**Background**
Aerial film and survey crews carry their aircraft to site by car, then on foot. They want a bare folding airframe for eight rotors, with powered retracting landing legs, and fit their own motors, propellers, speed controllers, flight controller, batteries and camera. A small specialist maker will sell it through dealers, who expect all eight arms to share the same spare parts.

**Goals**
- 1200 class, measured across opposite motor axes, with 16-inch propellers side by side and at least 25 mm between their tips.
- Payload 4 kg, take-off mass 13 kg, thrust 25 N at each motor.
- One person unfolds and locks the arms without tools or loose parts.
- Folded and standing on its legs, without motors, it fits a space 800 x 750 x 600 mm.
- At least 280 mm free height under the payload mount on the ground.
- The legs rise within 5 s, end no lower than the payload mount, and stay down without power.

**Constraints**
- It survives a 3 g landing at full mass, on ground where its feet can slide outward.
- Frame mass at most 3.5 kg.
- Motors have four M3 holes on a 25, 30 or 32 mm circle. Their wires must be protected along the arm.
- Two six-cell packs, 22.2 V, with XT90 plugs. Eight speed controllers with XT60 plugs, 11 A steady and 22 A peak each.
- Flown outdoors in dry weather, from grass and dust.
- 200 frames a year. Dealer price about 1,500 euros, so about 650 euros to make.
- The maker has milling, turning, sawing and routing, and a bench for assembly and soldering. Its suppliers cover castings, forgings, sheet metal, mouldings, extrusions, printed parts, springs, circuit boards, plating and stock components.

---

**What the loads come to**

- Thrust: 25 N at 422.5 mm from the arm's pivot is 10.6 N m at each hinge.
- Landing: 13 kg x 9.81 x 3 / 2 = 191 N on each leg. The skid stands 225 mm outboard of the leg's pivot, so the pivot sees 43 N m.
- Payload: 4 kg at 3 g is 118 N.
- Tray: payload and packs together are at most all but the 3 kg frame, 10 kg, which at 3 g is 294 N.

**Decisions**

1. **Arms fold down, not sideways.** Opened, the frame is over 1.2 m across, so it must fold to meet the 800 mm limit. The pivots stand 148 mm apart round the hub and each arm is 451 mm long. Folded sideways, the arms would cross their neighbours and need hinges at several heights. Plug-in arms would need wire connectors and leave eight loose pieces. Folded down, all eight arms are alike but for the red finish of the nose pair. The pivots are 478.5 mm high, so an arm on its 85 degree stop hangs 30 mm above the ground. That sets the leg length.

2. **Thrust closes the hinge.** Each arm turns on an M4 screw between two milled cheeks. Raised, the sleeve's mouth bears on the cheeks' front faces above the pivot. Thrust presses it there: 10.6 N m over about 30 mm is 350 N. The mouth is cut oblique, so a locked arm rises 8 degrees. Thrust doesn't load the latch, which holds up the arm's weight.

3. **A captive knob locks each arm.** A loose pin would break the no-loose-parts rule. The knob's hook swings behind a lip on the sleeve and is shaped as a cam, which draws the arm home. A ball plunger clicks at shut and at 90 degrees open.

4. **The fold ends on hardened steel.** An arm dropped with its motor may bring up to 4.4 kN, an estimate still to be tested. A tail on the sleeve meets a 4 mm hardened dowel that passes through both cheeks. The power plate is notched for the tail and takes no blow.

5. **Carbon tubes, laminate plates.** Mass decides the tubes: aluminium of the same size would add 0.33 kg in the arms alone. The 30 x 28 arm tube bends 0.7 mm (25 N on 386 mm, 70 GPa, I = 9,590 mm4). A 20 x 18 tube would bend 2.5 mm. The bore also protects the motor wires. Cost decides the plates: carbon sheet would be lighter, but phenolic laminate is much cheaper and routes the same way. Loaded plates are 3 mm thick, the tray 5 mm; the star cover and lower mount plates are 1.5 mm. The tray is the only mount made for packs or a camera, so it must bear the full payload and the packs together. With 4 kg right over the strap slots a 3 mm tray would see 61 MPa, so with 10 kg it would see 61 x 10 / 4 = 153 MPa, about what breaks phenolic laminate. At 5 mm this falls to 153 x (3 / 5)² = 55 MPa, for 45 g more.

6. **The lower hub plate is the power board.** A separate distribution board would add a piece and eight pairs of wires. This 2 mm FR4 plate carries eight XT60 outlets for the motors, a ninth for a camera, two XT90 inlets and the throttle lines. It stands 40 mm below the upper plate. The motor supply has no fuse, because a blown one would drop the aircraft.

7. **A linkage past dead centre holds the legs.** A servo on the leg's axle would face 43 N m with 2 N m at stall. A screw actuator holds by itself, but costs more and puts the whole load in its nut. Here a 13.5 mm crank and a 45.8 mm link push the leg at a lever of 21.6 mm, so a landing puts 43 / 0.0216 = 2.0 kN in the link. Crank and link stand just past their straight line, against a pin, so this force holds the leg down without power.

8. **The landing force bypasses the servo.** The crank runs in a 14 mm flanged bush in an aluminium block, which also holds the front of the leg's axle. The tray ties the feet of the retract cheeks and the power plate ties their heads. Between them, 43 N m over 151 mm is a pull of about 285 N.

**Axes, need against supply**

| Axis | Needs | Has |
|---|---|---|
| Arm fold | 10.6 N m from thrust | the cheeks' faces; moved by hand |
| Latch knob | the arm's weight, the detent | moved by hand |
| Leg | 43 N m landing | 2 kN through link, bush and block |
| Servo crank | about 0.31 N m (0.5 N m at the leg x 13.5 / 21.6) | 0.67 N m steady, 2 N m stalled |

A spring pulls about 11 N at 26.5 mm from the leg's pivot, 0.29 N m, and starts the lift. It is almost slack at the top, where the crank nears dead centre again.

**Making, at 200 frames a year**

- Upper plate, star cover, motor plates, lower mount plates, retract cheeks and tray: routed with a 3.175 mm cutter, which fits the 3.4 mm screw slots. The upper plate's 2 mm detent holes are drilled.
- Root sleeves and motor clamps: 1,600 of each a year pay for two extrusion dies. They are sawn, then milled.
- Seat cheeks, bearing blocks, leg holders, collars: milled 6061. Cranks: milled 7075 with a broached spline.
- Standoffs, spacers, anchor posts, bushes, link pins: turned.
- Links: laser-cut sheet with finished eyes. Retract bars and tray brackets: sawn bar, drilled.
- Knobs and skid tees: moulded glass-filled nylon, with draft. Skid caps: moulded rubber. Foam sleeves: cut from tube. Wire links: bent spring steel. Leg springs: coiled stainless wire.
- Power plate and controller: made as circuit boards.
- Bought: carbon tubes, servos, connectors, dowels, ball plungers, crank bushes, rivets and screws.

**Cables**

Motor wires run through sleeve, tube and the clamp's 26 mm opening. Servo leads climb over the power plate's rim to the controller, with their spare length coiled.

**Assembly and service**

1. Solder the power plate and test it. Fit the controller, leads and standoffs.
2. Build each leg. Drill and ream the clamped tube through its holder for the link pin.
3. Build each retract on its front cheek, add the leg, close it with the rear cheek and screw it under the power plate. Hang the tray between the two.
4. Build each arm. Glue the tube into the sleeve, drill through the sleeve's hole and rivet. Set the motor face square on a jig and tighten the clamp.
5. Stack each hinge on its screw and fix it to the power plate.
6. Add the upper plate, then the knobs, then the star cover.
7. Raise each arm, shut its knob, push the knob's axle inboard until the hook bears hard, and tighten.

The servo sits on four steel standoffs that clamp block and cheek by themselves, so it can be changed without disturbing them.

**Check against the brief**

| Target | Verdict |
|---|---|
| 1200 class | Met: 1,215 mm |
| 25 mm between 16-inch propellers | Met: about 54 mm, with axes 460 mm apart at propeller height |
| 25 N thrust | Met by calculation: arm tube 15 MPa of 600, motor plate 21 MPa of about 150 |
| 4 kg payload at 3 g | Not shown yet. For 10 kg on the tray with the packs included: 40 MPa with the load at its middle, 55 MPa with it right over the strap slots, of about 150. The notch at the slots' corners isn't counted and must be worked out |
| Tool-free locking | Met: eight captive knobs |
| Folded size | Met: 714 x 504 x 536 mm on the stops, of 800 x 750 x 600; 644 mm long if friction leaves arms 10 degrees short |
| 280 mm under the mount | Met: 314 mm under the tray's screw heads |
| Legs up in 5 s | 3.8 s (170 degrees at 45 a second); to be tested |
| Raised legs above the mount | Met: lowest point 52 mm above the tray's underside |
| Legs down without power | Met by the linkage: the crank rests on its pin 4 degrees past dead centre |
| 3 g landing | Leg tube 93 MPa; skid landing on one end 246 MPa, and the leg tube then about 130 MPa, of 600; to be tested. The nylon tee then takes 191 N x 237 mm = 45 N m. Its wall and grip, and the knobs' hold on arms and motors at 3 g, are still to be calculated |
| 3.5 kg | Estimated 3.0 to 3.4 kg; to be weighed |
| Motor patterns, wires | Met: holes on a 30 mm circle, slots from 22 to 34 mm; wires inside the tube |
| XT90 and XT60 plugs, 22 A peak | Plugs met: two inlets, eight outlets; current to be tested. Each 90 A inlet carries 88 A at peak if the packs share evenly; the plate's copper isn't in the model yet and must first be sized for this |
| Dry weather, grass and dust | To be tested; nothing is sealed |
| 650 euros | Not costed; every piece needs a price before release. Laminate plates, hobby servos, eight like arms and the power board as structure serve it |

Weak spots still open: the link loads the crank bush 8 mm behind its block, so the bush's edge is heavily pressed. That pressure needs a sum; if it is too high, bush and block must be longer. The arms may ring near 50 Hz, which a rotor at 3,000 rpm would excite; this needs a vibration test, and a stiffer arm tube if they do. Laminate plates cost mass; should the frame weigh over 3.5 kg, carbon sheet must replace them.

design.py (build123d, millimetres) builds the pieces and their assembly, and ends with product, the parts list, where each made piece names the folder of its shop programs. Its other words: bodies: what moves as one, the first standing still; joins: how the copies of a body hold; joints: a tree, each at 0 in the pose drawn; stops: copies that meet at the end of a range; loops: pins that close a linkage; followers: pushed along until they touch; springs: their two ends; cables: drawn only; order: each copy with the way it comes from, and how far; show: about six seconds of the product at work; carries: the load of its use; yearly: how many are made in a year; spec: the ratings, loads, sizes and flows of such a product; drives: what moves each axis; tools: tool points with their payload. Part 1 of 3:

FILE: design.py
"""Folding eight-arm multirotor frame of the 1200 class, with two servo-driven retracting legs. It stands folded, nose toward -y."""
import functools
import math

from build123d import *


THIN, SHEET = 1.5, 3
TAKE_OFF_KG, PAYLOAD_KG, LANDING_G, ROTOR_THRUST = 13, 4, 3, 25  # N at each motor
CLEAR = {2.5: 2.9, 3: 3.4, 4: 4.5, 5: 5.5}  # clearance holes
PITCH = {2.5: 0.45, 3: 0.5, 4: 0.7, 5: 0.8}
CORE = {2.5: 2.05, 3: 2.5, 4: 3.3}  # tap drills
THREAD_DEPTH, CORE_DEPTH = 8, 10  # blind M3 holes
LEAD_IN, BUSH_LEAD_IN = 0.4, 0.3
RUNNING_PLAY, SPLINE_PLAY, PRESS, DOWEL_D, DOWEL_SLIP = 0.05, 0.04, 0.025, 4, 4.03
PROFILE_EDGE = 0.5  # corners of the extruded profiles that sleeves and clamps are cut from
TUBE_PLAY, TEE_PLAY = 0.1, 0.2  # of bored and of moulded sockets, on tubes that are ground to h9

# Hub
ARMS, FIRST_ARM = 8, -112.5  # the first two arms are the red nose pair
BOARD_Z, BOARD_T, BOARD_R, BOARD_BLEND = 470, 2, 168, 12
HUB_GAP, TOP_T = 40, SHEET
DECK_Z = BOARD_Z + BOARD_T
TOP_Z = DECK_Z + HUB_GAP + TOP_T
TOP_R, TAB_R, TAB_W = 172, 189, 41
SPOKE_END_R, WINDOW_R, WINDOW_ANGLE = 84, 149, 23
STAR_LOBE_D, STAR_VALLEY_R, STAR_VALLEY_W, STAR_BLEND = 21, 71, 26, 8  # each lobe is round about its screw
STAR_SLOT_FROM, STAR_SLOT_TO, STAR_SLOT_W, STAR_HOLE_Y = 20, 70, 4.5, 11
STANDOFF_R, STANDOFF_D, POST_EDGE = 95, 5, 0.2
BOARD_HOLE_D = 22
BOARD_WINDOW_FROM, BOARD_WINDOW_TO, BOARD_WINDOW_NARROW, BOARD_WINDOW_WIDE = 40, 85, 10, 36
TIE_SLOT_Y, TIE_SLOT_PITCH, TIE_SLOT_L, TIE_SLOT_W = 124, 20, 24, 8

# Seat cheeks and arm hinge
SEAT_L, SEAT_T, SEAT_Y = 21, 8, 16
SEAT_RIM, SEAT_POCKET, SEAT_POCKET_R = 2.5, 1.2, 2.5
SEAT_TOP_SCREW_R, SEAT_FOOT_SCREW_R = 178, (172.5, 184.5)
KNUCKLE_R, PIVOT_RISE, PIVOT_D = 4.5, 6.5, 4.1
PIVOT_R, PIVOT_Z = TAB_R + KNUCKLE_R, DECK_Z + PIVOT_RISE
WASHER_T, WAVE_T, WAVE_GAP = 0.8, 0.5, 0.7  # on each side of the knuckle a wave washer presses a nylon one, and takes up 0.2 either way
KNUCKLE_W = 2 * (SEAT_Y - WASHER_T - WAVE_GAP) - SEAT_T
FOLD_STOP, FOLD_PIN_L, FOLD_LEVER, FOLD_SEAT = 85, 2 * SEAT_Y + SEAT_T, 14.5, 0.8  # the sleeve's tail ends the fold on a hardened dowel that runs right through both cheeks
TAIL_L, TAIL_T, TAIL_ROOT = 17.5, 5, (3, -5.7)
TAIL_NOTCH_R, TAIL_NOTCH_W = 174.5, KNUCKLE_W + 2  # the tail swings through the power plate's tab
FOLDS = (74.5, 74.5, 76, 74.5, 78, 78, 74.5, 76)  # how far each arm hangs below level

# Arm: x runs out along the tube from the pivot, z toward the motor's side
ARM_D, TUBE_WALL, ARM_TUBE_FROM, ARM_TUBE_L, ARM_RISE = 30, 1, 1.5, 375, 20.5
DIHEDRAL = 8  # the sleeve's mouth is oblique, so a locked arm rises this far above level
SLEEVE_D, SLEEVE_END, SLEEVE_BORE, MOUTH_D = 34, 36.5, ARM_D + TUBE_PLAY, 27
SLEEVE_FLAT_Z, SLEEVE_WAIST_Z, SLEEVE_CHIN_Z, SLEEVE_BLEND = 14, 6.5, 3, 6
LIP_T, LIP_W, LIP_FROM, LIP_TOP, FLANGE_BACK = 4, 20, 39.5, 43.5, 5.7
RIVET_X, RIVET_HOLE = 23, 3.3
RIVET_D, RIVET_GRIP, RIVET_HEAD, RIVET_RIM, RIVET_CROWN, RIVET_BULB, RIVET_MANDREL = 3.2, 3.2, 6.7, 0.45, 1.3, 4.6, 2
CLAMP_X, CLAMP_RING, CLAMP_WINDOW, CLAMP_L, CLAMP_BLOCK_L = 341, 6, 24, 45, 8
CLAMP_D, CLAMP_BORE, CLAMP_BLEND, CLAMP_WIRE_HOLE = 34, ARM_D + TUBE_PLAY, 5, 26
CLAMP_EAR_Y, CLAMP_EAR_T, CLAMP_SCREW_Y = 24.5, 10, 21.5
CLAMP_STRUT_Y, CLAMP_STRUT_W, CLAMP_SLIT, CLAMP_SLIT_L = 17.5, CLAMP_EAR_T, 1, 18
MOUNT_W, MOUNT_L, MOUNT_GAP, MOUNT_LOWER_T, MOUNT_INSET = 40, 73, 16, THIN, 4
MOUNT_X, CLAMP_DEPTH = CLAMP_X + CLAMP_L - CLAMP_BLOCK_L, ARM_TUBE_FROM + ARM_TUBE_L - CLAMP_X
MOTOR_X, MOTOR_HOLE, MOTOR_CIRCLE, MOTOR_SLOT_CIRCLES, MOUNT_SCREW_HOLE = 44.5, 13, 30, (22, 34), 3.2
VENT_X, VENT_L, VENT_W, VENT_PITCH = 13.5, 12, 4, 7.5
END_SLOT_X, END_SLOT_L = 68, 21
LOWER_HOLE_X, LOWER_HOLE_D, LOWER_SLOT_X, LOWER_SLOT_Y = 38, 14, (VENT_X, 59.5), 8

# Latch knob: x points out along the arm from the knob's axle, z is up from the upper plate
KNOB_R, KNOB_TAIL, KNOB_NOSE, KNOB_W, KNOB_H = 172, 13, 25, 24, 21
KNOB_UNDER, KNOB_HEAD_T, KNOB_HOOK_Z, KNOB_FOOT_L, KNOB_FOOT_Z = 8.8, 3.5, 4.3, 7, 0.3
KNOB_BLADE_W, KNOB_BLADE_END, KNOB_SHOULDER_X = 8.5, 21, 16
KNOB_SEAT_Z, KNOB_BORE, KNOB_WELL, KNOB_PEG_X, KNOB_PEG_D = 9, 4.7, 6.3, 9, 4
KNOB_CELLS, KNOB_CELL_L, KNOB_CELL_W, KNOB_CELL_Z = (6.5, 11.5, 16.5), 3.8, 5, 10.5
KNOB_BUSH_D, KNOB_BUSH_BORE, KNOB_FLANGE_D, KNOB_FLANGE_T, KNOB_FLOAT, KNOB_BUSH_EDGE = 4.5, 3.1, 9, 1, 0.3, 0.1
KNOB_BUSH_L, KNOB_WASHER_D = KNOB_SEAT_Z + RUNNING_PLAY, 6
KNOB_HUB_Z = KNOB_FLANGE_T + KNOB_FLOAT - RUNNING_PLAY  # the plunger lifts the knob to its washer, so the float lies under the hub
HOOK_R, HOOK_RAMP = PIVOT_R - KNUCKLE_R + LIP_T - KNOB_R, 1.5  # the hook is a cam: it takes the lip this far out at either end, and draws it home in the middle
KNOB_HOLE = 3.6  # with the arm on its stop and the knob shut, the axle is pushed inboard in this hole until the hook bears hard, then tightened
DRAFT = 1
DETENT_X, DETENT_HOLE, DETENT_TOP, KNOB_OPEN = 9.5, 2, 12.5, 90  # the knob clicks only shut and open
PLUNGER_D, PLUNGER_L, PLUNGER_Z, DETENT_BALL, PLUNGER_STROKE, PLUNGER_SLOT = 4, 9, 0.1, 2.5, 0.8, (0.6, 0.7)  # M4 ball plunger: 5.3 N in a hole, 8.4 N on the plate
BALL_Z = math.sqrt(DETENT_BALL**2 - DETENT_HOLE**2) / 2
KNOB_TURNS = (0, 0, 0, 45, 0, 0, 45, 45)
BALL_HEIGHTS = [DETENT_BALL / 2 if turn % KNOB_OPEN else BALL_Z for turn in KNOB_TURNS]

# Retract: points are (x, z) on the right-hand side
CHEEK_Y, CHEEK_T = 36.5, SHEET  # inner faces and thickness of the two cheeks
CHEEK_OUT = CHEEK_Y + CHEEK_T
CHEEK_TOP = BOARD_Z - 3
SHANK_CORNERS, SHANK_BLEND = ((104, 388), (92, 348)), 40  # the tray's pull bends the cheek's shank, so its hollow edge is one long sweep
CHEEK_OUTLINE = ((159, CHEEK_TOP), (159, 452), (164.5, 447), (164.5, 420), (158, 414), (137, 414), (126, 401), *SHANK_CORNERS, (92, 330), (77, 330), (77, CHEEK_TOP))  # the tray ties the feet of both sides
CHEEK_WINDOWS, CHEEK_WINDOW_W, CHEEK_WINDOW_H = ((90, 405), (90, 437)), 10, 26
SERVO_WINDOW_L, SERVO_WINDOW_W, PIVOT_SCREW_HOLE = 24, 16, 5.2
DOWEL_SLOT_L = 5  # the second dowel stands in a slot that points at the first
CHEEK_SLOT, CHEEK_SLOT_L, CHEEK_TIE_HOLE = (113, 442), 18, (154.5, 443)
BAR_X, BAR_W, BAR_H, BAR_SCREW_Y, BAR_SCREW_Z = (100, 136), 9.525, 12.7, 16, BOARD_Z - 8
SERVO, LEG_PIVOT, ANCHOR = (145, 428), (106, 408), (116, 448.5)
SERVO_L, SERVO_W, SERVO_EARS, SERVO_EAR_T, SERVO_HOLES, SERVO_EAR_HOLE = 40.4, 20, 54.5, 2.5, (49.5, 10), 4.4  # standard-size hobby servo
SERVO_UP, SERVO_DOWN, SERVO_AXIS, SERVO_COLLAR_D, SERVO_COLLAR_H = 10, 26.7, 10.1, 13, 1.6
SPLINE_D, SPLINE_ROOT, SPLINE_TEETH, SPLINE_H = 5.9, 5.4, 25, 3.8  # 25T servo spline
SERVO_GEAR_D, SERVO_LEAD_Z = 10, 4 - SERVO_DOWN
SERVO_MID = SERVO_AXIS - SERVO_L / 2
SERVO_SPACER_L, SERVO_SPACER_AF, SERVO_SPACER_STUD, SERVO_SPACER_DEPTH, M3_WASHER_T = 8, 5.5, 8, 6, 0.5  # the standoffs clamp block and cheek, so the servo comes off alone
SERVO_Y = -CHEEK_OUT - SERVO_SPACER_L - SERVO_EAR_T
SPLINE_TOP = SERVO_UP + SERVO_COLLAR_H + SPLINE_H
BLOCK_OUTLINE = ((164, 437), (145, 440.5), (105.5, 437), (96.5, 410), (96.5, 398.5), (112, 398.5), (124, 412), (143, 408.5), (153, 408.5), (164, 419))
BLOCK_T, BLOCK_BLEND, BLOCK_WINDOW, BLOCK_WINDOW_D, BLOCK_DOWEL_L = 11, 5, (124, 425), 15, 10
BLOCK_DOWELS, BLOCK_LOBE_D = ((0, 16), (-40.5, -9)), 11  # from the servo's axis; they pass the landing moment from block to cheek, well clear of the screw holes
BUSH_BORE, BUSH_D, BUSH_L, BUSH_FLANGE_D, BUSH_WALL, BUSH_CHAMFER = 14, 16, 12, 22, 1, 0.6  # flanged composite bush, sold oversize for an H7 bore
CRANK, CRANK_W, CRANK_T, CRANK_HUB_L, CRANK_FLOAT, CRANK_WELL = 13.5, 16, 5, 13.9, 0.4, 7.5
CRANK_HUB_D = BUSH_BORE - RUNNING_PLAY
OVER_CENTRE, STOP_PIN_L, STOP_PIN_ALONG = 4, 16, 11.5
LINK_T, LINK_W, LINK_WAIST, KNEE_HOLE, LINK_HOLE = 3.04, 15, 8, 9, 8
KNEE_BUSH_L, KNEE_BUSH_FLANGE, KNEE_BUSH_FLANGE_T, KNEE_BUSH_BORE = 4.2, 12, 1, 4.2
KNEE_SOCKET, KNEE_SPIGOT_L = 7, 3  # the bush is a cap on a spigot of the crank, which takes the link's 2 kN; the screw only keeps it on
LINK_PIN_L, LINK_PIN_LAND, LINK_END_PLAY = 38, 1.5, 0.05
CLIP_GROOVE_D, CLIP_GROOVE_W, CLIP_D, CLIP_T, CLIP_MOUTH = 6, 0.8, 12, 0.7, 5.2  # DIN 6799 E-clip
BLOCK_FACE_Y = BLOCK_T - CHEEK_Y
CRANK_Y = BLOCK_FACE_Y + BUSH_WALL + CRANK_FLOAT
CRANK_FACE_Y = CRANK_Y + CRANK_T
KNEE_JOURNAL_L = KNEE_BUSH_L - KNEE_BUSH_FLANGE_T
LINK_Y = CRANK_FACE_Y + KNEE_JOURNAL_L / 2
TRAY_T, TRAY_KG = 5, 10  # it bears the payload and the packs together
TRAY_Z, TRAY_L, TRAY_W, TRAY_NOTCH_X, TRAY_NOTCH_R = 321, 184, 116, 87.5, 28
STRAP_X, STRAP_Y, STRAP_L, STRAP_W = (32, 44), 28.5, 35, 7
TRAY_SLIT_Y, TRAY_SLIT_L, TRAY_SLIT_W = (26, 43), 32, 3.5
BRACKET_X, BRACKET_H, BRACKET_SCREW_Z = 83, 27, (22.5, 14)  # the lower screw keeps the bracket from swinging

# Leg: x runs down the tube from the pivot, y points outboard from the tube's axis
LEG_LEAN, LEG_D, LEG_OFFSET = 31, 25, 10
HOLDER_D, HOLDER_BORE, HOLDER_FROM, HOLDER_END, HOLDER_HEAD_R, HOLDER_BLEND = 30, LEG_D + TUBE_PLAY, 6, 41, 8, 5
HOLDER_EAR_L, HOLDER_EAR_T, HOLDER_EAR_Y, HOLDER_SCREW_Y, HOLDER_SLIT_L = 8, 10, 21, 17.3, 19
HOLDER_PIN_X, HOLDER_FLAT, HOLDER_FLAT_D, HOLDER_SEAT_D = 28, 14.2, 17, 6.4
AXLE_D, AXLE_FLANGE_D, AXLE_PLAY = 10, 12, 0.1
COLLAR_X, COLLAR_D, COLLAR_W, COLLAR_SLIT = 188, 29, 6, 2
COLLAR_EAR_Y, COLLAR_EAR_T, COLLAR_SCREW_Y = 21, 10, 17.8
COLLAR_LUG_Y, COLLAR_LUG_T, COLLAR_HOOK_Y, COLLAR_HOOK_HOLE = 21.5, 2, 18.8, 2.5
TEE_D, TEE_L, TEE_BARREL_D, TEE_BARREL_L, TEE_WALL, TEE_BORE = 30, 38, 21, 46, 2.5, 16.03
TEE_FLANGE_T, TEE_BOLT_X, TEE_BOLT_Y, TEE_FLANGE_Y, TEE_SLIT, TEE_BLEND = 8, (14.5, 33), 18.5, 22, 2, 1.5
LEG_TUBE_L = 437
SKID_D, SKID_L, SKID_TOE = 16, 474, 3  # both skids point in toward the nose
FOAM_D, FOAM_BORE, FOAM_L, FOAM_EDGE = 28, 15.5, 112, 2
CAP_D, CAP_BORE, CAP_L, CAP_DEPTH, CAP_EDGE = 19, 15.7, 12, 7, 7
FOAM_FROM = SKID_L / 2 - CAP_DEPTH - FOAM_L
SPRING_D, SPRING_WIRE, SPRING_COILS, SPRING_FREE, SPRING_L = 8, 0.8, 34, 41, 80
WIRE_D, WIRE_GAP, WIRE_BEND_R, WIRE_EYE_R, WIRE_NECK, WIRE_FERRULE_X = 0.8, 0.85, 3, 2.2, 7, 50
FERRULE_D, FERRULE_L = 3.2, 11
ANCHOR_GROOVE_D, ANCHOR_GROOVE_W = 4, 0.9

# Electrics
PIN_PITCH, PIN_SIDE, PIN_HOLE, PIN_OUT, PIN_TAIL, PIN_BACK = 2.54, 0.64, 1, 6, 3, 1.5  # 0.1 inch pin headers
XT60 = dict(w=15.5, h=8.2, back=1.85, front=15.35, pitch=7.2, leg=2.7, pin=3.5, tab=(6, 6.75, 1.7), nose=7.7)  # XT60PW-F: the live side is female
XT90 = dict(w=20.8, h=10.2, back=2.5, front=24.6, pitch=10.9, leg=3.8, pin=4.5, tab=(9.4, 9.45, 1.4))  # XT90PW-M, for the female plug of a battery
SHROUD_WALL, TAB_SLOT_W, BOARD_SCREW_HOLE = 0.9, 0.6, 3.2
CAMERA_OUT = (84, 84, 45)  # a fused outlet under the plate, for a camera and a voltage sensor
SOCKET_R, INLET_X, INLET_Y = 126, 13, -35
THROTTLE_R, THROTTLE_ANGLE, MAIN_HEADER_Y = 154, 13.5, -157
GEAR_OUT, GEAR_IN = (-87, -104, 45), (-104, -87, 45)
CONTROLLER, CONTROLLER_L, CONTROLLER_W, CONTROLLER_T, CONTROLLER_RISE = (-26, -104), 36, 28, 1.6, 8
CONTROLLER_NARROW, CONTROLLER_STEP_X = 24, -4  # the board narrows between a standoff and a power socket
CONTROLLER_EARS, CONTROLLER_EAR_D, CONTROLLER_HOLE = ((-2, 17.5, 90), (14.5, -17.5, -90), (-22, 2, 180)), 7, 2.7  # x, y and heading; it is screwed down on three spacers
PORTS, INPUT_PORT = {"left": (13, -4.5, 0), "right": (13, 4.5, 0)}, (4, -6.3, -90)  # x, y and heading on the controller
FIT_W, FIT_T, FIT_L, FIT_DEPTH, FIT_BACK, FIT_PITCH, FIT_HOLE = 12.65, 4.4, 9.9, 7, 0.98, 3, 1.02  # Micro-Fit 3.0 socket
FIT_NOSE, FIT_PLAY, FIT_GRIP_W, FIT_RAMP_L, FIT_RAMP_H, FIT_LATCH_T = (2.9, 8.9), 0.1, 9.85, 2.9, 0.65, 0.8
FIT_PEG_X, FIT_PEG_HOLE, FIT_STUDS, FIT_STUD_HOLE = 4.32, 3, ((-1.96, 6), (-1.96, -6)), 1.27
TRIMMERS, TRIMMER_W, TRIMMER_T, TRIMMER_H = ((-13.5, 7.5), (-5.5, 7.5)), 6.6, 4.6, 7  # their slots face the nose: a straight driver reaches them between the plates
PLUG_W, PLUG_H, PLUG_L, PLUG_GRIP = 7.8, 2.5, 14, 0.6  # JR servo plug
LEAD_D, INPUT_LEAD_D, SERVO_COIL, INPUT_COIL = 1.2, 1.4, (3.2, 13), (5.5, 11)  # the spare length of each lead is curled: radius and pitch
LEAD_OVER_RIM = ((62, -122, 486), (92, -132, 480), (117, -138, 476), (131, -125, 464), (146, -103, 446), (159, -82, 432))
LEFT_LEAD_START, RIGHT_LEAD_START = ((12, -110, 483), (15, -116, 485), (6, -122, 488), (-25, -122, 490)), ((15, -100, 483), (36, -108, 486))
INPUT_LEAD = ((-24, -138, 483), (-35, -149, 481), (-56, -145, 480), (-76, -137, 483), (-83, -124, 496), (-86, -111, 501), (-87, -104.5, 495))

CENTRED_MIN, CENTRED_MAX = (Align.CENTER, Align.CENTER, Align.MIN), (Align.CENTER, Align.CENTER, Align.MAX)
SIDES = (1, -1)  # right, left


def polar(radius, angle, origin=(0, 0)):
    return origin[0] + radius * math.cos(math.radians(angle)), origin[1] + radius * math.sin(math.radians(angle))


def heading(a, b):
    return math.degrees(math.atan2(b[1] - a[1], b[0] - a[0]))


def tangent_point(point, centre, radius, side):
    """Where a line from the point touches the circle."""
    return polar(radius, heading(centre, point) + side * math.degrees(math.acos(radius / math.dist(point, centre))), centre)


def on_leg(along, out):
    """The (x, z) of a point of the right leg."""
    return polar(out - LEG_OFFSET, LEG_LEAN, polar(along, LEG_LEAN - 90, LEG_PIVOT))


LEG_L = (on_leg(0, 0)[1] - FOAM_D / 2) / math.cos(math.radians(LEG_LEAN))  # from the pivot to the skid
LANDING_MOMENT = round(TAKE_OFF_KG * 9.81 * LANDING_G / 2 * (on_leg(LEG_L, 0)[0] - LEG_PIVOT[0]) / 1000)  # N m at each leg's pivot, with the skids free to slide
TEE_SKEW = math.degrees(math.asin(math.sin(math.radians(LEG_LEAN)) * math.sin(math.radians(SKID_TOE))))  # of the barrel, from square to the leg
TEE_FLOOR = LEG_L - HOLDER_FROM - LEG_TUBE_L  # the tube stands on the floor of both sockets

# The linkage: with the leg down, crank and link stand just past their straight line; with the leg up they lie folded.
LINK_PIN = on_leg(HOLDER_PIN_X, 0)
CRANK_DOWN = heading(SERVO, LINK_PIN) % 360 + OVER_CENTRE
KNEE = polar(CRANK, CRANK_DOWN, SERVO)
LINK_L = math.dist(KNEE, LINK_PIN)
ROCKER, GROUND = math.dist(LEG_PIVOT, LINK_PIN), math.dist(LEG_PIVOT, SERVO)
ROCKER_UP = heading(LEG_PIVOT, SERVO) - math.degrees(math.acos((ROCKER**2 + GROUND**2 - (LINK_L - CRANK) ** 2) / (2 * ROCKER * GROUND)))
CRANK_TRAVEL = round(CRANK_DOWN - heading(polar(ROCKER, ROCKER_UP, LEG_PIVOT), SERVO))
STOP_PIN = polar((CRANK_W + DOWEL_D) / 2, CRANK_DOWN + 90, polar(STOP_PIN_ALONG, CRANK_DOWN))
SERVO_SCREWS = [(SERVO_MID + i * SERVO_HOLES[0] / 2, j * SERVO_HOLES[1] / 2) for i in SIDES for j in SIDES]

# The fold's stop: where its dowel lies on the folded arm, and on the cheek.
TAIL_SEAT = (FOLD_SEAT - KNUCKLE_R - DOWEL_D / 2, -FOLD_LEVER)
FOLD_PIN = polar(math.hypot(*TAIL_SEAT), heading((0, 0), TAIL_SEAT) - FOLD_STOP, (KNUCKLE_R, PIVOT_RISE))

# The spring hangs between the wire link's eye and the collar's lug.
LUG = on_leg(COLLAR_X, COLLAR_HOOK_Y)
WIRE_ANGLE = heading(ANCHOR, LUG)
SPRING_FOOT = math.dist(ANCHOR, LUG) - (COLLAR_HOOK_HOLE - SPRING_WIRE) / 2
WIRE_LOOP_R = (ANCHOR_GROOVE_D + WIRE_D) / 2 + RUNNING_PLAY
WIRE_EYE_X = SPRING_FOOT - SPRING_L - WIRE_EYE_R + (WIRE_D + SPRING_WIRE) / 2

ARM_ANGLES = [FIRST_ARM + 360 / ARMS * k for k in range(ARMS)]
MOUNT_SCREWS = [(x, s * (MOUNT_W / 2 - MOUNT_INSET)) for x in (MOUNT_INSET, MOUNT_L - MOUNT_INSET) for s in SIDES]
STANDOFFS = [polar(STANDOFF_R, a) for a in ARM_ANGLES]
SEAT_TOP_SCREWS = [polar(s * SEAT_Y, a + 90, polar(SEAT_TOP_SCREW_R, a)) for a in ARM_ANGLES for s in SIDES]
SEAT_FOOT_SCREWS = [polar(s * SEAT_Y, a + 90, polar(r, a)) for a in ARM_ANGLES for s in SIDES for r in SEAT_FOOT_SCREW_R]
BAR_SCREWS = [(s * x, j * BAR_SCREW_Y) for s in SIDES for x in BAR_X for j in SIDES]
TEE_BOLTS = [(x, s * TEE_BOLT_Y) for x in TEE_BOLT_X for s in SIDES]
BRACKET_Y = CHEEK_OUT + BAR_W / 2
CHEEK_SCREWS = [*[(x, BAR_SCREW_Z) for x in BAR_X], ANCHOR]
BRACKET_SCREWS = [(BRACKET_X, TRAY_Z + z) for z in BRACKET_SCREW_Z]
CONTROLLER_SCREWS = [(CONTROLLER[0] + x, CONTROLLER[1] + y) for x, y, _ in CONTROLLER_EARS]
TRAY_SCREWS = [(s * BRACKET_X, j * BRACKET_Y) for s in SIDES for j in SIDES]


# ---------------------------------------------------------------- features that several pieces share


def tapped_hole(size=3, depth=THREAD_DEPTH, core_depth=CORE_DEPTH):
    """A blind tapped hole, from z = 0 downward."""
    with BuildPart(mode=Mode.PRIVATE) as hole:
        Cylinder(size / 2, depth, align=CENTRED_MAX)
        Cylinder(CORE[size] / 2, core_depth, align=CENTRED_MAX)
    return hole.part


def round_corners(sketch, radius, where=lambda v: True):
    fillet([v for v in sketch.vertices() if where(v)], radius)


def plate(outline, thickness, centred=False):
    with BuildPart() as part:
        extrude(outline, amount=thickness / 2 if centred else thickness, dir=(0, 0, 1), both=centred)
    return part.part


def tube(diameter, bore, length):
    with BuildPart() as part:
        Cylinder(diameter / 2, length, align=CENTRED_MIN)
        Hole(bore / 2)
    return part.part


def turned(profile):
    """A solid of revolution about z from (radius, z) points."""
    with BuildPart(mode=Mode.PRIVATE) as part:
        with BuildSketch(Plane.XZ):
            Polygon(*profile, align=None)
        revolve(axis=Axis.Z)
    return part.part


# ---------------------------------------------------------------- hub


def tabbed_disc(radius, blend):
    with BuildSketch() as disc:
        Circle(radius)
        with PolarLocations(TAB_R - SEAT_L, ARMS, FIRST_ARM):
            Rectangle(2 * SEAT_L, TAB_W)
        round_corners(disc, blend, lambda v: abs(math.hypot(v.X, v.Y) - radius) < 0.01 and min(abs((heading((0, 0), (v.X, v.Y)) - a + 180) % 360 - 180) for a in ARM_ANGLES) < 10)
        round_corners(disc, 1, lambda v: math.hypot(v.X, v.Y) > TAB_R + 1)
    return disc.sketch


@functools.cache
def upper_plate_outline():
    half, disc = WINDOW_ANGLE / 2, tabbed_disc(TOP_R, 3)
    spoke_end = SPOKE_END_R / math.cos(math.radians(180 / ARMS - half))
    with BuildSketch() as opening:
        with BuildLine():
            for a in (angle + 180 / ARMS for angle in ARM_ANGLES):
                Line(polar(spoke_end, a - half), polar(WINDOW_R, a - half))
                ThreePointArc(polar(WINDOW_R, a - half), polar(WINDOW_R, a), polar(WINDOW_R, a + half))
                Polyline(polar(WINDOW_R, a + half), polar(spoke_end, a + half), polar(spoke_end, a + 360 / ARMS - half))
        make_face()
        round_corners(opening, 2.5)
    with BuildSketch() as outline:
        add(disc)
        add(opening.sketch, mode=Mode.SUBTRACT)
        with Locations(*STANDOFFS, *SEAT_TOP_SCREWS):
            Circle(CLEAR[3] / 2, mode=Mode.SUBTRACT)
        with PolarLocations(KNOB_R, ARMS, FIRST_ARM):
            Circle(KNOB_HOLE / 2, mode=Mode.SUBTRACT)
        with Locations(*[polar(-DETENT_X, a + turn, polar(KNOB_R, a)) for a in ARM_ANGLES for turn in (0, KNOB_OPEN)]):
            Circle(DETENT_HOLE / 2, mode=Mode.SUBTRACT)
    return outline.sketch


def make_upper_plate():
    return plate(upper_plate_outline(), TOP_T)


@functools.cache
def star_cover_outline():
    lobe_r = STAR_LOBE_D / 2
    valleys = [[polar(-s * STAR_VALLEY_W / 2, a + 90, polar(STAR_VALLEY_R, a)) for s in SIDES] for a in (angle + 180 / ARMS for angle in ARM_ANGLES)]
    with BuildSketch() as outline:
        with BuildLine():
            for k, (a, screw) in enumerate(zip(ARM_ANGLES, STANDOFFS)):
                before, after = valleys[k - 1][1], valleys[k][0]
                start, end = tangent_point(before, screw, lobe_r, 1), tangent_point(after, screw, lobe_r, -1)
                Line(before, start)
                ThreePointArc(start, polar(lobe_r, a, screw), end)
                Polyline(end, *valleys[k])
        make_face()
        round_corners(outline, STAR_BLEND, lambda v: math.hypot(v.X, v.Y) < STANDOFF_R - lobe_r)
        with PolarLocations((STAR_SLOT_FROM + STAR_SLOT_TO) / 2, ARMS, FIRST_ARM):
            SlotOverall(STAR_SLOT_TO - STAR_SLOT_FROM, STAR_SLOT_W, mode=Mode.SUBTRACT)
        with Locations(*STANDOFFS, (0, STAR_HOLE_Y), (0, -STAR_HOLE_Y)):
            Circle(CLEAR[3] / 2, mode=Mode.SUBTRACT)
    return outline.sketch


def make_star_cover():
    return plate(star_cover_outline(), THIN)


def pin_row(x, y, angle, count=3, pitch=PIN_PITCH):
    """The pins of a header whose row lies square to the heading."""
    return [polar((n - (count - 1) / 2) * pitch, angle + 90, (x, y)) for n in range(count)]


# Places on the power plate: x, y and heading
SOCKETS = [(*polar(SOCKET_R, a), a) for a in ARM_ANGLES]
INLETS = [(s * INLET_X, INLET_Y, -90) for s in SIDES]
HEADERS = [*[(*polar(THROTTLE_R, a + THROTTLE_ANGLE), a + THROTTLE_ANGLE - 90) for a in ARM_ANGLES], GEAR_IN]
MAIN_COLUMNS = [(x, y, 180) for x, y in pin_row(0, MAIN_HEADER_Y, -90, ARMS)]
BOARD_SCREWS = [*STANDOFFS, *SEAT_FOOT_SCREWS, *BAR_SCREWS]


@functools.cache
def power_plate_outline():
    """Rim, windows and slots; the nose has no window."""
    disc = tabbed_disc(BOARD_R, BOARD_BLEND)
    with BuildSketch() as window:
        Polygon((BOARD_WINDOW_FROM, -BOARD_WINDOW_NARROW / 2), (BOARD_WINDOW_TO, -BOARD_WINDOW_WIDE / 2), (BOARD_WINDOW_TO, BOARD_WINDOW_WIDE / 2), (BOARD_WINDOW_FROM, BOARD_WINDOW_NARROW / 2), align=None)
        round_corners(window, 4)
    with BuildSketch() as outline:
        add(disc)
        Circle(BOARD_HOLE_D / 2, mode=Mode.SUBTRACT)
        with Locations(*[Rot(0, 0, 360 / ARMS * k - 90) for k in range(1, ARMS)]):
            add(window.sketch, mode=Mode.SUBTRACT)
        with GridLocations(TIE_SLOT_PITCH, 2 * TIE_SLOT_Y, 3, 2):
            SlotOverall(TIE_SLOT_L, TIE_SLOT_W, rotation=90, mode=Mode.SUBTRACT)
        with PolarLocations(TAB_R, ARMS, FIRST_ARM):
            RectangleRounded(2 * (TAB_R - TAIL_NOTCH_R), TAIL_NOTCH_W, 1, mode=Mode.SUBTRACT)
    return outline.sketch


def make_power_plate():
    outline = power_plate_outline()
    with BuildPart() as board:
        extrude(outline, amount=BOARD_T, dir=(0, 0, 1))
        with Locations(*BOARD_SCREWS):
            Hole(BOARD_SCREW_HOLE / 2)
        with Locations(*CONTROLLER_SCREWS):
            Hole(CONTROLLER_HOLE / 2)
        for places, kind in (([*SOCKETS, CAMERA_OUT], XT60), (INLETS, XT90)):
            with Locations(*[polar(s * kind["pitch"] / 2, a + 90, (x, y)) for x, y, a in places for s in SIDES]):
                Hole(kind["leg"] / 2)
            ahead, aside, length = kind["tab"]
            with BuildSketch():
                with Locations(*[Location(polar(s * aside, a + 90, polar(ahead, a, (x, y))), a) for x, y, a in places for s in SIDES]):
                    SlotOverall(length, TAB_SLOT_W)
            extrude(amount=BOARD_T, mode=Mode.SUBTRACT)
        with Locations(*[pin for place in HEADERS + MAIN_COLUMNS for pin in pin_row(*place)]):
            Hole(PIN_HOLE / 2)
        with Locations(*pin_row(*GEAR_OUT, pitch=FIT_PITCH)):
            Hole(FIT_HOLE / 2)
        with Locations(Location(GEAR_OUT[:2], GEAR_OUT[2])):
            with Locations(*FIT_STUDS):
                Hole(FIT_STUD_HOLE / 2)
    return board.part


def post(length):
    """A round spacer, tapped M3 from each end."""
    hole = tapped_hole()
    with BuildPart() as part:
        Cylinder(STANDOFF_D / 2, length, align=CENTRED_MIN)
        chamfer(part.edges().filter_by(GeomType.CIRCLE), POST_EDGE)
        if length <= 2 * CORE_DEPTH:
            Hole(3 / 2)
        else:
            with Locations(Pos(0, 0, length), Rot(180, 0, 0)):
                add(hole, mode=Mode.SUBTRACT)
    return part.part


def make_standoff():
    return post(HUB_GAP)


@functools.cache
def seat_outline():
    """x runs outward from the cheek's front face, y up from the power plate."""
    pivot = (KNUCKLE_R, PIVOT_RISE)
    with BuildSketch() as outline:
        Rectangle(SEAT_L, HUB_GAP, align=(Align.MAX, Align.MIN))
        Polygon((0, 0), tangent_point((0, 0), pivot, KNUCKLE_R, 1), polar(KNUCKLE_R, 90, pivot), (0, PIVOT_RISE + KNUCKLE_R), align=None)
        with Locations(pivot):
            Circle(KNUCKLE_R)
        round_corners(outline, SEAT_POCKET_R, lambda v: abs(v.X) < 0.01 and PIVOT_RISE < v.Y < HUB_GAP - 1)
    return outline.sketch


@functools.cache
def seat_pockets():
    """Two shallow pockets that leave a diagonal rib."""
    back, front, foot, top = SEAT_RIM - SEAT_L, -SEAT_RIM, SEAT_RIM, HUB_GAP - SEAT_RIM
    rib_back, rib_front, step_x, step_y = HUB_GAP - 8, 14, -13.4, 14
    with BuildSketch() as pockets:
        Polygon((back, rib_back + 1.2), (front, rib_front + 1.2), (front, top), (back, top), align=None)
        Polygon((back, foot), (step_x, foot), (step_x, step_y), (front - 1, step_y), (back, rib_back - 1.2), align=None)
        round_corners(pockets, SEAT_POCKET_R)
    return pockets.sketch


SEAT_BORES = [((KNUCKLE_R, PIVOT_RISE), PIVOT_D), (FOLD_PIN, DOWEL_D - PRESS)]


def make_seat_cheek():
    outline, pockets, hole = seat_outline(), seat_pockets(), tapped_hole()
    with BuildPart() as cheek:
        extrude(outline, amount=SEAT_T / 2, both=True)
        for s in SIDES:
            with BuildSketch(Plane.XY.offset(s * SEAT_T / 2)):
                add(pockets)
            extrude(amount=SEAT_POCKET, both=True, mode=Mode.SUBTRACT)
        for at, diameter in SEAT_BORES:
            with Locations(at):
                Hole(diameter / 2)
            chamfer(cheek.edges(Select.LAST).filter_by(GeomType.CIRCLE), BUSH_LEAD_IN)
        with Locations(Location((SEAT_TOP_SCREW_R - TAB_R, HUB_GAP, 0), (-90, 0, 0)), *[Location((r - TAB_R, 0, 0), (90, 0, 0)) for r in SEAT_FOOT_SCREW_R]):
            add(hole, mode=Mode.SUBTRACT)
    return cheek.part


def knob_cores():
    """What the mould's upper half takes out of the knob: the screw's well and the cells of the blade."""
    with BuildPart(mode=Mode.PRIVATE) as cores:
        for places, floor in ((KNOB_CELLS, KNOB_CELL_Z), ((-DETENT_X,), DETENT_TOP)):
            with BuildSketch(Plane.XY.offset(KNOB_H)):
                with Locations(*[(x, 0) for x in places]):
                    RectangleRounded(KNOB_CELL_L, KNOB_CELL_W, 1.2)
            extrude(amount=floor - KNOB_H, taper=DRAFT, mode=Mode.ADD)
        with Locations((0, 0, KNOB_SEAT_Z)):
            Cone(KNOB_WELL / 2 - 0.1, KNOB_WELL / 2 + 0.02, KNOB_H - KNOB_SEAT_Z, align=CENTRED_MIN)
    return cores.part


def knob_pins():
    """What its lower half takes out: the axle's bore with its lead-in, and the core of the plunger's thread, which is open to the cell above for a screwdriver."""
    bore, foot, core = KNOB_BORE / 2, KNOB_HUB_Z, CORE[PLUNGER_D] / 2
    axle = turned([(0, 0), (bore + LEAD_IN, 0), (bore + LEAD_IN, foot), (bore + 0.07, foot + LEAD_IN), (bore, KNOB_SEAT_Z), (0, KNOB_SEAT_Z)])
    with BuildPart(mode=Mode.PRIVATE) as pins:
        add(axle)
        with Locations((-DETENT_X, 0)):
            Cone(core + 0.03, core - 0.08, DETENT_TOP, align=CENTRED_MIN)
    return pins.part


def knob_head(inset, hook=False):
    """The flat head that lies over the sleeve's lip, or the hook under its rim that swings behind the lip and wedges it inboard."""
    nose_r, half_w, root = KNOB_NOSE - inset, KNOB_W / 2 - inset, KNOB_BLADE_W / 2 - 1 - inset
    nose_x, hook_r = math.sqrt(nose_r**2 - half_w**2), HOOK_R + inset
    hook_x = math.sqrt((hook_r + HOOK_RAMP) ** 2 - half_w**2)
    with BuildSketch() as head:
        with BuildLine():
            ThreePointArc((nose_x, -half_w), (nose_r, 0), (nose_x, half_w))
            if hook:
                Line((nose_x, half_w), (hook_x, half_w))
                ThreePointArc((hook_x, half_w), (hook_r, 0), (hook_x, -half_w))
                Line((hook_x, -half_w), (nose_x, -half_w))
            else:
                Polyline((nose_x, half_w), (KNOB_SHOULDER_X, half_w), (0, root), (0, -root), (KNOB_SHOULDER_X, -half_w), (nose_x, -half_w))
        make_face()
        round_corners(head, 2 - inset, lambda v: v.X > nose_x - 0.01)
        if hook:
            round_corners(head, 0.8 - inset, lambda v: v.X < hook_x + 0.01)
    return head.sketch


def knob_blank():
    parting, cores, lean = Plane.XY.offset(KNOB_UNDER), [knob_cores(), knob_pins()], math.tan(math.radians(DRAFT))
    tiers = [[Pos(0, 0, z) * knob_head(lean * abs(z - KNOB_UNDER), hook) for z in (KNOB_UNDER, end)] for end, hook in ((KNOB_UNDER + KNOB_HEAD_T, False), (KNOB_HOOK_Z, True))]
    with BuildPart() as knob:
        with BuildSketch(parting):  # blade
            with Locations(((KNOB_BLADE_END - KNOB_TAIL) / 2, 0)):
                RectangleRounded(KNOB_BLADE_END + KNOB_TAIL, KNOB_BLADE_W, 3)
        extrude(amount=KNOB_H - KNOB_UNDER, taper=DRAFT)
        fillet(knob.edges().group_by(Axis.Z)[-1], 0.6)
        for sections in tiers:
            loft(sections, ruled=True)
        with BuildSketch(parting):  # tail, with the detent in it
            with Locations((KNOB_FOOT_L / 2 - KNOB_TAIL, 0)):
                RectangleRounded(KNOB_FOOT_L, KNOB_BLADE_W, 3)
        extrude(amount=KNOB_FOOT_Z - KNOB_UNDER, taper=DRAFT)
        with Locations((0, 0, KNOB_HUB_Z)):
            Cone(KNOB_BLADE_W / 2 - 0.35, KNOB_BLADE_W / 2 - 0.2, KNOB_UNDER - KNOB_HUB_Z, align=CENTRED_MIN)
        with Locations((KNOB_PEG_X, 0, KNOB_HOOK_Z)):
            Cone(KNOB_PEG_D / 2 - 0.1, KNOB_PEG_D / 2, KNOB_UNDER - KNOB_HOOK_Z, align=CENTRED_MIN)
        add(cores, mode=Mode.SUBTRACT)
    return knob.part


PLUNGER_THREAD_Z = PLUNGER_Z + PLUNGER_L + 1


def make_knob():
    blank = knob_blank()
    with BuildPart() as knob:
        add(blank)
        with Locations((-DETENT_X, 0)):
            Cylinder(PLUNGER_D / 2, PLUNGER_THREAD_Z, align=CENTRED_MIN, mode=Mode.SUBTRACT)
    return knob.part


def bush_profile(bore, flange_d, flange_l, diameter, length, lead_in):
    return [(bore / 2, 0), (flange_d / 2, 0), (flange_d / 2, flange_l), (diameter / 2, flange_l), (diameter / 2, length - lead_in), (diameter / 2 - lead_in, length), (bore / 2, length)]


KNOB_BUSH = (KNOB_BUSH_BORE, KNOB_FLANGE_D, KNOB_FLANGE_T, KNOB_BUSH_D, KNOB_BUSH_L, KNOB_BUSH_EDGE)


def make_knob_bush():
    """Its flange spreads the screw's pull and the hook's moment on the upper plate."""
    return turned(bush_profile(*KNOB_BUSH))


# ---------------------------------------------------------------- arm


@functools.cache
def sleeve_section(lip=False):
    """Across the arm, about the pivot: a round back, flat sides, and a rib that carries knuckle and tail. With the lip, it is the extruded profile."""
    radius, rib, floor = SLEEVE_D / 2, KNUCKLE_W / 2, -TAIL_L - 1
    side = [(radius, ARM_RISE), (radius, SLEEVE_FLAT_Z), (rib, SLEEVE_WAIST_Z), (rib, floor)]
    shoulder = tangent_point((LIP_W / 2, LIP_TOP), (0, ARM_RISE), radius, -1)
    with BuildSketch() as section:
        with BuildLine():
            Polyline(*side, *[(-y, z) for y, z in reversed(side)])
            ThreePointArc((-radius, ARM_RISE), (0, ARM_RISE + radius), (radius, ARM_RISE))
        make_face()
        round_corners(section, SLEEVE_BLEND, lambda v: abs(v.Y - SLEEVE_WAIST_Z) < 0.01)
        if lip:
            Polygon((-shoulder[0], shoulder[1]), shoulder, (LIP_W / 2, LIP_TOP), (-LIP_W / 2, LIP_TOP), align=None)
            round_corners(section, PROFILE_EDGE, lambda v: v.Y > LIP_TOP - 0.01)
        round_corners(section, PROFILE_EDGE, lambda v: v.Y < floor + 0.01)
    return section.sketch


@functools.cache
def sleeve_side():
    """Seen along the pivot: knuckle, tail, gusset and the oblique mouth."""
    mouth_foot = polar(KNUCKLE_R, 180 - DIHEDRAL)
    mouth_top = (mouth_foot[0] + (LIP_TOP - mouth_foot[1]) * math.tan(math.radians(DIHEDRAL)), LIP_TOP)
    with BuildSketch() as side:
        with BuildLine():
            Polyline((-KNUCKLE_R, 0), (-KNUCKLE_R, -TAIL_L), (TAIL_T - KNUCKLE_R, -TAIL_L), TAIL_ROOT, (SLEEVE_END, SLEEVE_CHIN_Z), (SLEEVE_END, LIP_TOP), mouth_top, mouth_foot)
            ThreePointArc(mouth_foot, polar(KNUCKLE_R, 180 - DIHEDRAL / 2), (-KNUCKLE_R, 0))
        make_face()
        round_corners(side, SLEEVE_BLEND, lambda v: math.dist((v.X, v.Y), TAIL_ROOT) < 0.01)
        round_corners(side, 1, lambda v: v.Y < 0.01 - TAIL_L)
    return side.sketch


TAIL_SEAT_AT = (TAIL_SEAT[0] - (PIVOT_D - DOWEL_D) / 2, TAIL_SEAT[1])  # a hollow in the tail, in which the dowel lies flush


def make_root_sleeve():
    section, flange, side = sleeve_section(), sleeve_section(lip=True), sleeve_side()
    mouth, bore = Plane.YZ.offset(-KNUCKLE_R), SLEEVE_BORE / 2
    socket = turned([(0, -KNUCKLE_R), (MOUTH_D / 2, -KNUCKLE_R), (MOUTH_D / 2, ARM_TUBE_FROM), (bore, ARM_TUBE_FROM), (bore, SLEEVE_END - LEAD_IN), (bore + LEAD_IN, SLEEVE_END), (0, SLEEVE_END)])
    with BuildPart() as sleeve:
        with BuildSketch(mouth):
            add(section)
        extrude(amount=SLEEVE_END + KNUCKLE_R, dir=(1, 0, 0))
        with BuildSketch(mouth):
            add(flange)
        extrude(amount=FLANGE_BACK + KNUCKLE_R, dir=(1, 0, 0))
        with BuildSketch(Plane.XZ):
            add(side)
        extrude(amount=SLEEVE_D, both=True, mode=Mode.INTERSECT)
        with BuildSketch(Plane(Rot(0, DIHEDRAL, 0)).offset(LIP_FROM)):  # the lip's outer face is round about the knob's axle
            Rectangle(2 * KNUCKLE_R + 2, SLEEVE_D)
            with Locations((KNOB_R - PIVOT_R, 0)):
                Circle(HOOK_R - 0.01, mode=Mode.SUBTRACT)
        extrude(amount=LIP_TOP, mode=Mode.SUBTRACT)
        with Locations(Location((0, 0, ARM_RISE), (0, 90, 0))):
            add(socket, mode=Mode.SUBTRACT)
        with Locations(Rot(90, 0, 0)):
            Hole(PIVOT_D / 2)
        with Locations(Location((TAIL_SEAT_AT[0], 0, TAIL_SEAT_AT[1]), (90, 0, 0))):
            Hole(PIVOT_D / 2)
        with Locations((RIVET_X, 0, ARM_RISE)):
            Cylinder(RIVET_HOLE / 2, SLEEVE_D, align=CENTRED_MIN, mode=Mode.SUBTRACT)
    return sleeve.part


def make_arm_tube():
    """Plain stock tube. Once it is glued in, the sleeve's hole guides a drill of its own size through the wall, for the rivet."""
    with BuildPart() as arm:
        Cylinder(ARM_D / 2, ARM_TUBE_L, align=CENTRED_MIN)
        Hole(ARM_D / 2 - TUBE_WALL)
        with Locations(Location((0, 0, RIVET_X - ARM_TUBE_FROM), (0, -90, 0))):
            Cylinder(RIVET_HOLE / 2, ARM_D, align=CENTRED_MIN, mode=Mode.SUBTRACT)
    return arm.part


@functools.cache
def clamp_section():
    with BuildSketch() as section:
        Circle(CLAMP_D / 2)
        Rectangle(2 * CLAMP_EAR_Y, CLAMP_EAR_T)
        round_corners(section, CLAMP_BLEND, lambda v: abs(v.X) < CLAMP_D / 2 and abs(abs(v.Y) - CLAMP_EAR_T / 2) < 0.01)
    return section.sketch


@functools.cache
def clamp_profile():
    """The extruded profile: ring and ears, and the two lugs that the plates are screwed to."""
    section = clamp_section()
    with BuildSketch() as profile:
        add(section)
        RectangleRounded(MOUNT_W, MOUNT_GAP, PROFILE_EDGE)
    return profile.sketch


@functools.cache
def clamp_plan():
    """From above, x from the tube's entry: ears, struts, and the swell to the plates' width."""
    window_end = CLAMP_RING + CLAMP_WINDOW
    side = [(0, CLAMP_EAR_Y), (CLAMP_RING - 0.5, CLAMP_EAR_Y), (CLAMP_RING + 1.5, CLAMP_STRUT_Y), (window_end - 1, CLAMP_STRUT_Y), (window_end + 3, MOUNT_W / 2), (CLAMP_L, MOUNT_W / 2)]
    with BuildSketch() as plan:
        Polygon(*[(x, -y) for x, y in side], *reversed(side), align=None)
        round_corners(plan, 2.5, lambda v: v.X < CLAMP_L - 1 and abs(v.Y) > CLAMP_STRUT_Y + 0.01)
        round_corners(plan, CLAMP_BLEND, lambda v: abs(v.Y) < CLAMP_STRUT_Y + 0.01)
    return plan.sketch


def make_motor_clamp():
    section, profile, plan, cage_l, bore = clamp_section(), clamp_profile(), clamp_plan(), CLAMP_L - CLAMP_BLOCK_L, CLAMP_BORE / 2
    socket = turned([(0, 0), (bore + LEAD_IN, 0), (bore, LEAD_IN), (bore, CLAMP_DEPTH), (CLAMP_WIRE_HOLE / 2, CLAMP_DEPTH), (CLAMP_WIRE_HOLE / 2, CLAMP_L), (0, CLAMP_L)])
    with BuildPart() as clamp:
        with BuildSketch(Plane.YZ):
            add(section)
        extrude(amount=CLAMP_RING)
        with BuildSketch(Plane.YZ.offset(CLAMP_RING)):
            add(profile)
        extrude(amount=CLAMP_L - CLAMP_RING)
        with Locations(*[(cage_l + CLAMP_BLOCK_L / 2, 0, s * (MOUNT_GAP + CLAMP_D) / 2) for s in SIDES]):
            Box(CLAMP_BLOCK_L, 2 * CLAMP_EAR_Y, CLAMP_D, mode=Mode.SUBTRACT)
        extrude(plan, amount=CLAMP_D, both=True, mode=Mode.INTERSECT)
        with Locations(Rot(0, 90, 0)):
            add(socket, mode=Mode.SUBTRACT)
        with Locations(*[(CLAMP_RING + CLAMP_WINDOW / 2, 0, s * (CLAMP_STRUT_W + CLAMP_D) / 2) for s in SIDES]):
            Box(CLAMP_WINDOW, 2 * CLAMP_EAR_Y, CLAMP_D, mode=Mode.SUBTRACT)
        Box(2 * CLAMP_SLIT_L, 3 * CLAMP_EAR_Y, CLAMP_SLIT, mode=Mode.SUBTRACT)
        with Locations(*[(CLAMP_RING / 2, s * CLAMP_SCREW_Y, 0) for s in SIDES]):
            Hole(2.5 / 2)
            Cylinder(CLEAR[2.5] / 2, CLAMP_D, align=CENTRED_MIN, mode=Mode.SUBTRACT)
        with Locations(*[(cage_l + x, y) for x, y in MOUNT_SCREWS[:2]]):
            Hole(3 / 2)
    return clamp.part


def mount_blank():
    with BuildSketch() as blank:
        Rectangle(MOUNT_L, MOUNT_W, align=(Align.MIN, Align.CENTER))
        round_corners(blank, 3, lambda v: v.X > 1)
        with Locations(*MOUNT_SCREWS):
            Circle(MOUNT_SCREW_HOLE / 2, mode=Mode.SUBTRACT)
    return blank.sketch


@functools.cache
def motor_plate_outline():
    """Motor face: four M3 on a 30 circle, and four slots that take the 25 and 32 circles."""
    inner, outer, blank = *MOTOR_SLOT_CIRCLES, mount_blank()
    with BuildSketch() as outline:
        add(blank)
        with Locations((MOTOR_X, 0)):
            Circle(MOTOR_HOLE / 2, mode=Mode.SUBTRACT)
            with PolarLocations(MOTOR_CIRCLE / 2, 4):
                Circle(CLEAR[3] / 2, mode=Mode.SUBTRACT)
            with PolarLocations((inner + outer) / 4, 4, 45):
                SlotCenterToCenter((outer - inner) / 2, CLEAR[3], mode=Mode.SUBTRACT)
        with Locations(*[(VENT_X, k * VENT_PITCH) for k in (-1, 0, 1)]):
            SlotOverall(VENT_L, VENT_W, mode=Mode.SUBTRACT)
        with Locations((END_SLOT_X, 0)):
            SlotOverall(END_SLOT_L, CLEAR[3], rotation=90, mode=Mode.SUBTRACT)
    return outline.sketch


def make_motor_plate():
    return plate(motor_plate_outline(), SHEET)


@functools.cache
def lower_mount_plate_outline():
    blank = mount_blank()
    with BuildSketch() as outline:
        add(blank)
        with Locations((LOWER_HOLE_X, 0)):
            Circle(LOWER_HOLE_D / 2, mode=Mode.SUBTRACT)
        with Locations(*[(x, s * LOWER_SLOT_Y) for x in LOWER_SLOT_X for s in SIDES]):
            SlotOverall(VENT_L, VENT_W, mode=Mode.SUBTRACT)
    return outline.sketch


def make_lower_mount_plate():
    return plate(lower_mount_plate_outline(), MOUNT_LOWER_T)

def make_mount_spacer():
    return post(MOUNT_GAP)


# ---------------------------------------------------------------- retract


def from_servo(point):
    return point[0] - SERVO[0], point[1] - SERVO[1]


@functools.cache
def retract_cheek_outline():
    """About the servo's axis, x outboard. All four cheeks are alike."""
    def on_shank(v):
        return any(math.dist((v.X, v.Y), from_servo(corner)) < 0.01 for corner in SHANK_CORNERS)

    with BuildSketch() as outline:
        Polygon(*map(from_servo, reversed(CHEEK_OUTLINE)), align=None)
        round_corners(outline, 3, lambda v: not on_shank(v))
        round_corners(outline, SHANK_BLEND, on_shank)
        with Locations(((SERVO_WINDOW_W - SERVO_WINDOW_L) / 2, 0)):
            SlotOverall(SERVO_WINDOW_L, SERVO_WINDOW_W, mode=Mode.SUBTRACT)
        with Locations(*map(from_servo, CHEEK_WINDOWS)):
            RectangleRounded(CHEEK_WINDOW_W, CHEEK_WINDOW_H, 4, mode=Mode.SUBTRACT)
        with Locations(from_servo(CHEEK_SLOT)):
            SlotOverall(CHEEK_SLOT_L, CLEAR[3], mode=Mode.SUBTRACT)
        with Locations(*SERVO_SCREWS, *map(from_servo, [*CHEEK_SCREWS, *BRACKET_SCREWS, CHEEK_TIE_HOLE])):
            Circle(CLEAR[3] / 2, mode=Mode.SUBTRACT)
        with Locations(from_servo(LEG_PIVOT)):
            Circle(PIVOT_SCREW_HOLE / 2, mode=Mode.SUBTRACT)
        with Locations(BLOCK_DOWELS[0]):
            Circle(DOWEL_SLIP / 2, mode=Mode.SUBTRACT)
        with Locations(BLOCK_DOWELS[1]):
            SlotOverall(DOWEL_SLOT_L, DOWEL_SLIP, rotation=heading(*BLOCK_DOWELS), mode=Mode.SUBTRACT)
    return outline.sketch


def make_retract_cheek():
    return plate(retract_cheek_outline(), CHEEK_T, centred=True)


def make_retract_bar():
    """Along y, hanging under z = 0."""
    hole = tapped_hole()
    with BuildPart() as bar:
        Box(BAR_W, 2 * CHEEK_Y, BAR_H, align=CENTRED_MAX)
        with Locations(*[(0, s * BAR_SCREW_Y) for s in SIDES]):
            Hole(3 / 2)
        with Locations(*[Location((0, s * CHEEK_Y, BAR_SCREW_Z - BOARD_Z), (-90 * s, 0, 0)) for s in SIDES]):
            add(hole, mode=Mode.SUBTRACT)
    return bar.part


def make_anchor_post():
    rod = post(2 * CHEEK_Y)
    with BuildPart() as anchor:
        add(rod)
        with BuildSketch(Plane.XY.offset(CHEEK_Y)):
            Circle(STANDOFF_D)
            Circle(ANCHOR_GROOVE_D / 2, mode=Mode.SUBTRACT)
        extrude(amount=ANCHOR_GROOVE_W / 2, both=True, mode=Mode.SUBTRACT)
    return anchor.part


@functools.cache
def bearing_block_outline():
    with BuildSketch() as outline:
        Polygon(*map(from_servo, BLOCK_OUTLINE), align=None)
        round_corners(outline, BLOCK_BLEND)
        with Locations(BLOCK_DOWELS[0]):
            Circle(BLOCK_LOBE_D / 2)
        round_corners(outline, BLOCK_BLEND, lambda v: v.Y < BLOCK_DOWELS[0][1] and abs(math.dist((v.X, v.Y), BLOCK_DOWELS[0]) - BLOCK_LOBE_D / 2) < 0.01)
    return outline.sketch


BLOCK_BORES = [((0, 0), BUSH_D), (from_servo(LEG_PIVOT), AXLE_FLANGE_D), *[(at, DOWEL_D - PRESS) for at in (STOP_PIN, *BLOCK_DOWELS)]]


def make_bearing_block():
    """It carries both the crank and the leg's axle, so that the link's thrust passes the cheek by. Turned over, it serves the other leg."""
    outline = bearing_block_outline()
    with BuildPart() as block:
        extrude(outline, amount=BLOCK_T / 2, both=True)
        for at, diameter in BLOCK_BORES:
            with Locations(at):
                Hole(diameter / 2)
            chamfer(block.edges(Select.LAST).filter_by(GeomType.CIRCLE), LEAD_IN)
        with Locations(*SERVO_SCREWS):
            Hole(3 / 2)
        with Locations(from_servo(BLOCK_WINDOW)):
            Hole(BLOCK_WINDOW_D / 2)
    return block.part


def spline_points(play=0.0):
    step = 360 / SPLINE_TEETH
    return [polar((d + play) / 2, (k + shift) * step) for k in range(SPLINE_TEETH) for d, shift in ((SPLINE_D, -0.1), (SPLINE_D, 0.1), (SPLINE_ROOT, 0.4), (SPLINE_ROOT, 0.6))]


@functools.cache
def crank_outline():
    with BuildSketch() as outline:
        with Locations((CRANK / 2, 0)):
            SlotCenterToCenter(CRANK, CRANK_W)
    return outline.sketch


CRANK_FLOOR = SERVO_Y + SPLINE_TOP - CRANK_Y  # the spline screw's washer lies here
KNEE_SPIGOT_D = KNEE_SOCKET - RUNNING_PLAY


def make_crank():
    """z = 0 is the arm's face toward the bush."""
    outline = crank_outline()
    with BuildPart() as crank:
        Cylinder(CRANK_HUB_D / 2, CRANK_HUB_L, align=CENTRED_MAX)
        chamfer(crank.edges().group_by(Axis.Z)[0], LEAD_IN)
        extrude(outline, amount=CRANK_T)
        with Locations((CRANK, 0, CRANK_T)):
            Cylinder(KNEE_SPIGOT_D / 2, KNEE_SPIGOT_L, align=CENTRED_MIN)
        chamfer(crank.edges().group_by(Axis.Z)[-1], BUSH_LEAD_IN)
        with Locations((0, 0, CRANK_FLOOR)):
            Cylinder(CRANK_WELL / 2, CRANK_HUB_L + CRANK_T, align=CENTRED_MIN, mode=Mode.SUBTRACT)
        with BuildSketch():
            Polygon(*spline_points(SPLINE_PLAY), align=None)
        extrude(amount=-CRANK_HUB_L, mode=Mode.SUBTRACT)
        with Locations((CRANK, 0)):
            Hole(4 / 2)
    return crank.part


LINK_EYES = ((0, KNEE_HOLE), (LINK_L, LINK_HOLE))


@functools.cache
def link_outline():
    with BuildSketch() as outline:
        Rectangle(LINK_L, LINK_WAIST, align=(Align.MIN, Align.CENTER))
        with Locations((0, 0), (LINK_L, 0)):
            Circle(LINK_W / 2)
        round_corners(outline, 6, lambda v: abs(abs(v.Y) - LINK_WAIST / 2) < 0.01)
        for x, diameter in LINK_EYES:
            with Locations((x, 0)):
                Circle(diameter / 2, mode=Mode.SUBTRACT)
    return outline.sketch


def make_link():
    return plate(link_outline(), LINK_T, centred=True)


KNEE_BUSH = (KNEE_BUSH_BORE, KNEE_BUSH_FLANGE, KNEE_BUSH_FLANGE_T, KNEE_HOLE - RUNNING_PLAY, KNEE_BUSH_L, BUSH_LEAD_IN)
PIVOT_BUSH = (5.1, AXLE_FLANGE_D - RUNNING_PLAY, CHEEK_Y - HOLDER_D / 2 - AXLE_PLAY, AXLE_D - RUNNING_PLAY, CHEEK_Y, BUSH_LEAD_IN)
LINK_PIN_D, LINK_PIN_GROOVE_Z = LINK_HOLE - RUNNING_PLAY, LINK_PIN_L / 2 - LINK_PIN_LAND - CLIP_GROOVE_W / 2


def make_knee_bush():
    blank = turned(bush_profile(*KNEE_BUSH))
    with BuildPart() as bush:
        add(blank)
        with Locations((0, 0, KNEE_BUSH_FLANGE_T)):
            Cylinder(KNEE_SOCKET / 2, KNEE_JOURNAL_L, align=CENTRED_MIN, mode=Mode.SUBTRACT)
    return bush.part


def make_link_pin():
    """It floats between two E-clips, so that nothing squeezes the hollow holder."""
    with BuildPart() as pin:
        Cylinder(LINK_PIN_D / 2, LINK_PIN_L)
        chamfer(pin.edges().filter_by(GeomType.CIRCLE), BUSH_LEAD_IN)
        with BuildSketch(*[Plane.XY.offset(s * LINK_PIN_GROOVE_Z) for s in SIDES]):
            Circle(LINK_PIN_D)
            Circle(CLIP_GROOVE_D / 2, mode=Mode.SUBTRACT)
        extrude(amount=CLIP_GROOVE_W / 2, both=True, mode=Mode.SUBTRACT)
    return pin.part


def make_pivot_bush():
    """Two of them, drawn together by the pivot screw, are the leg's axle; the front one stands in the bearing block."""
    return turned(bush_profile(*PIVOT_BUSH))
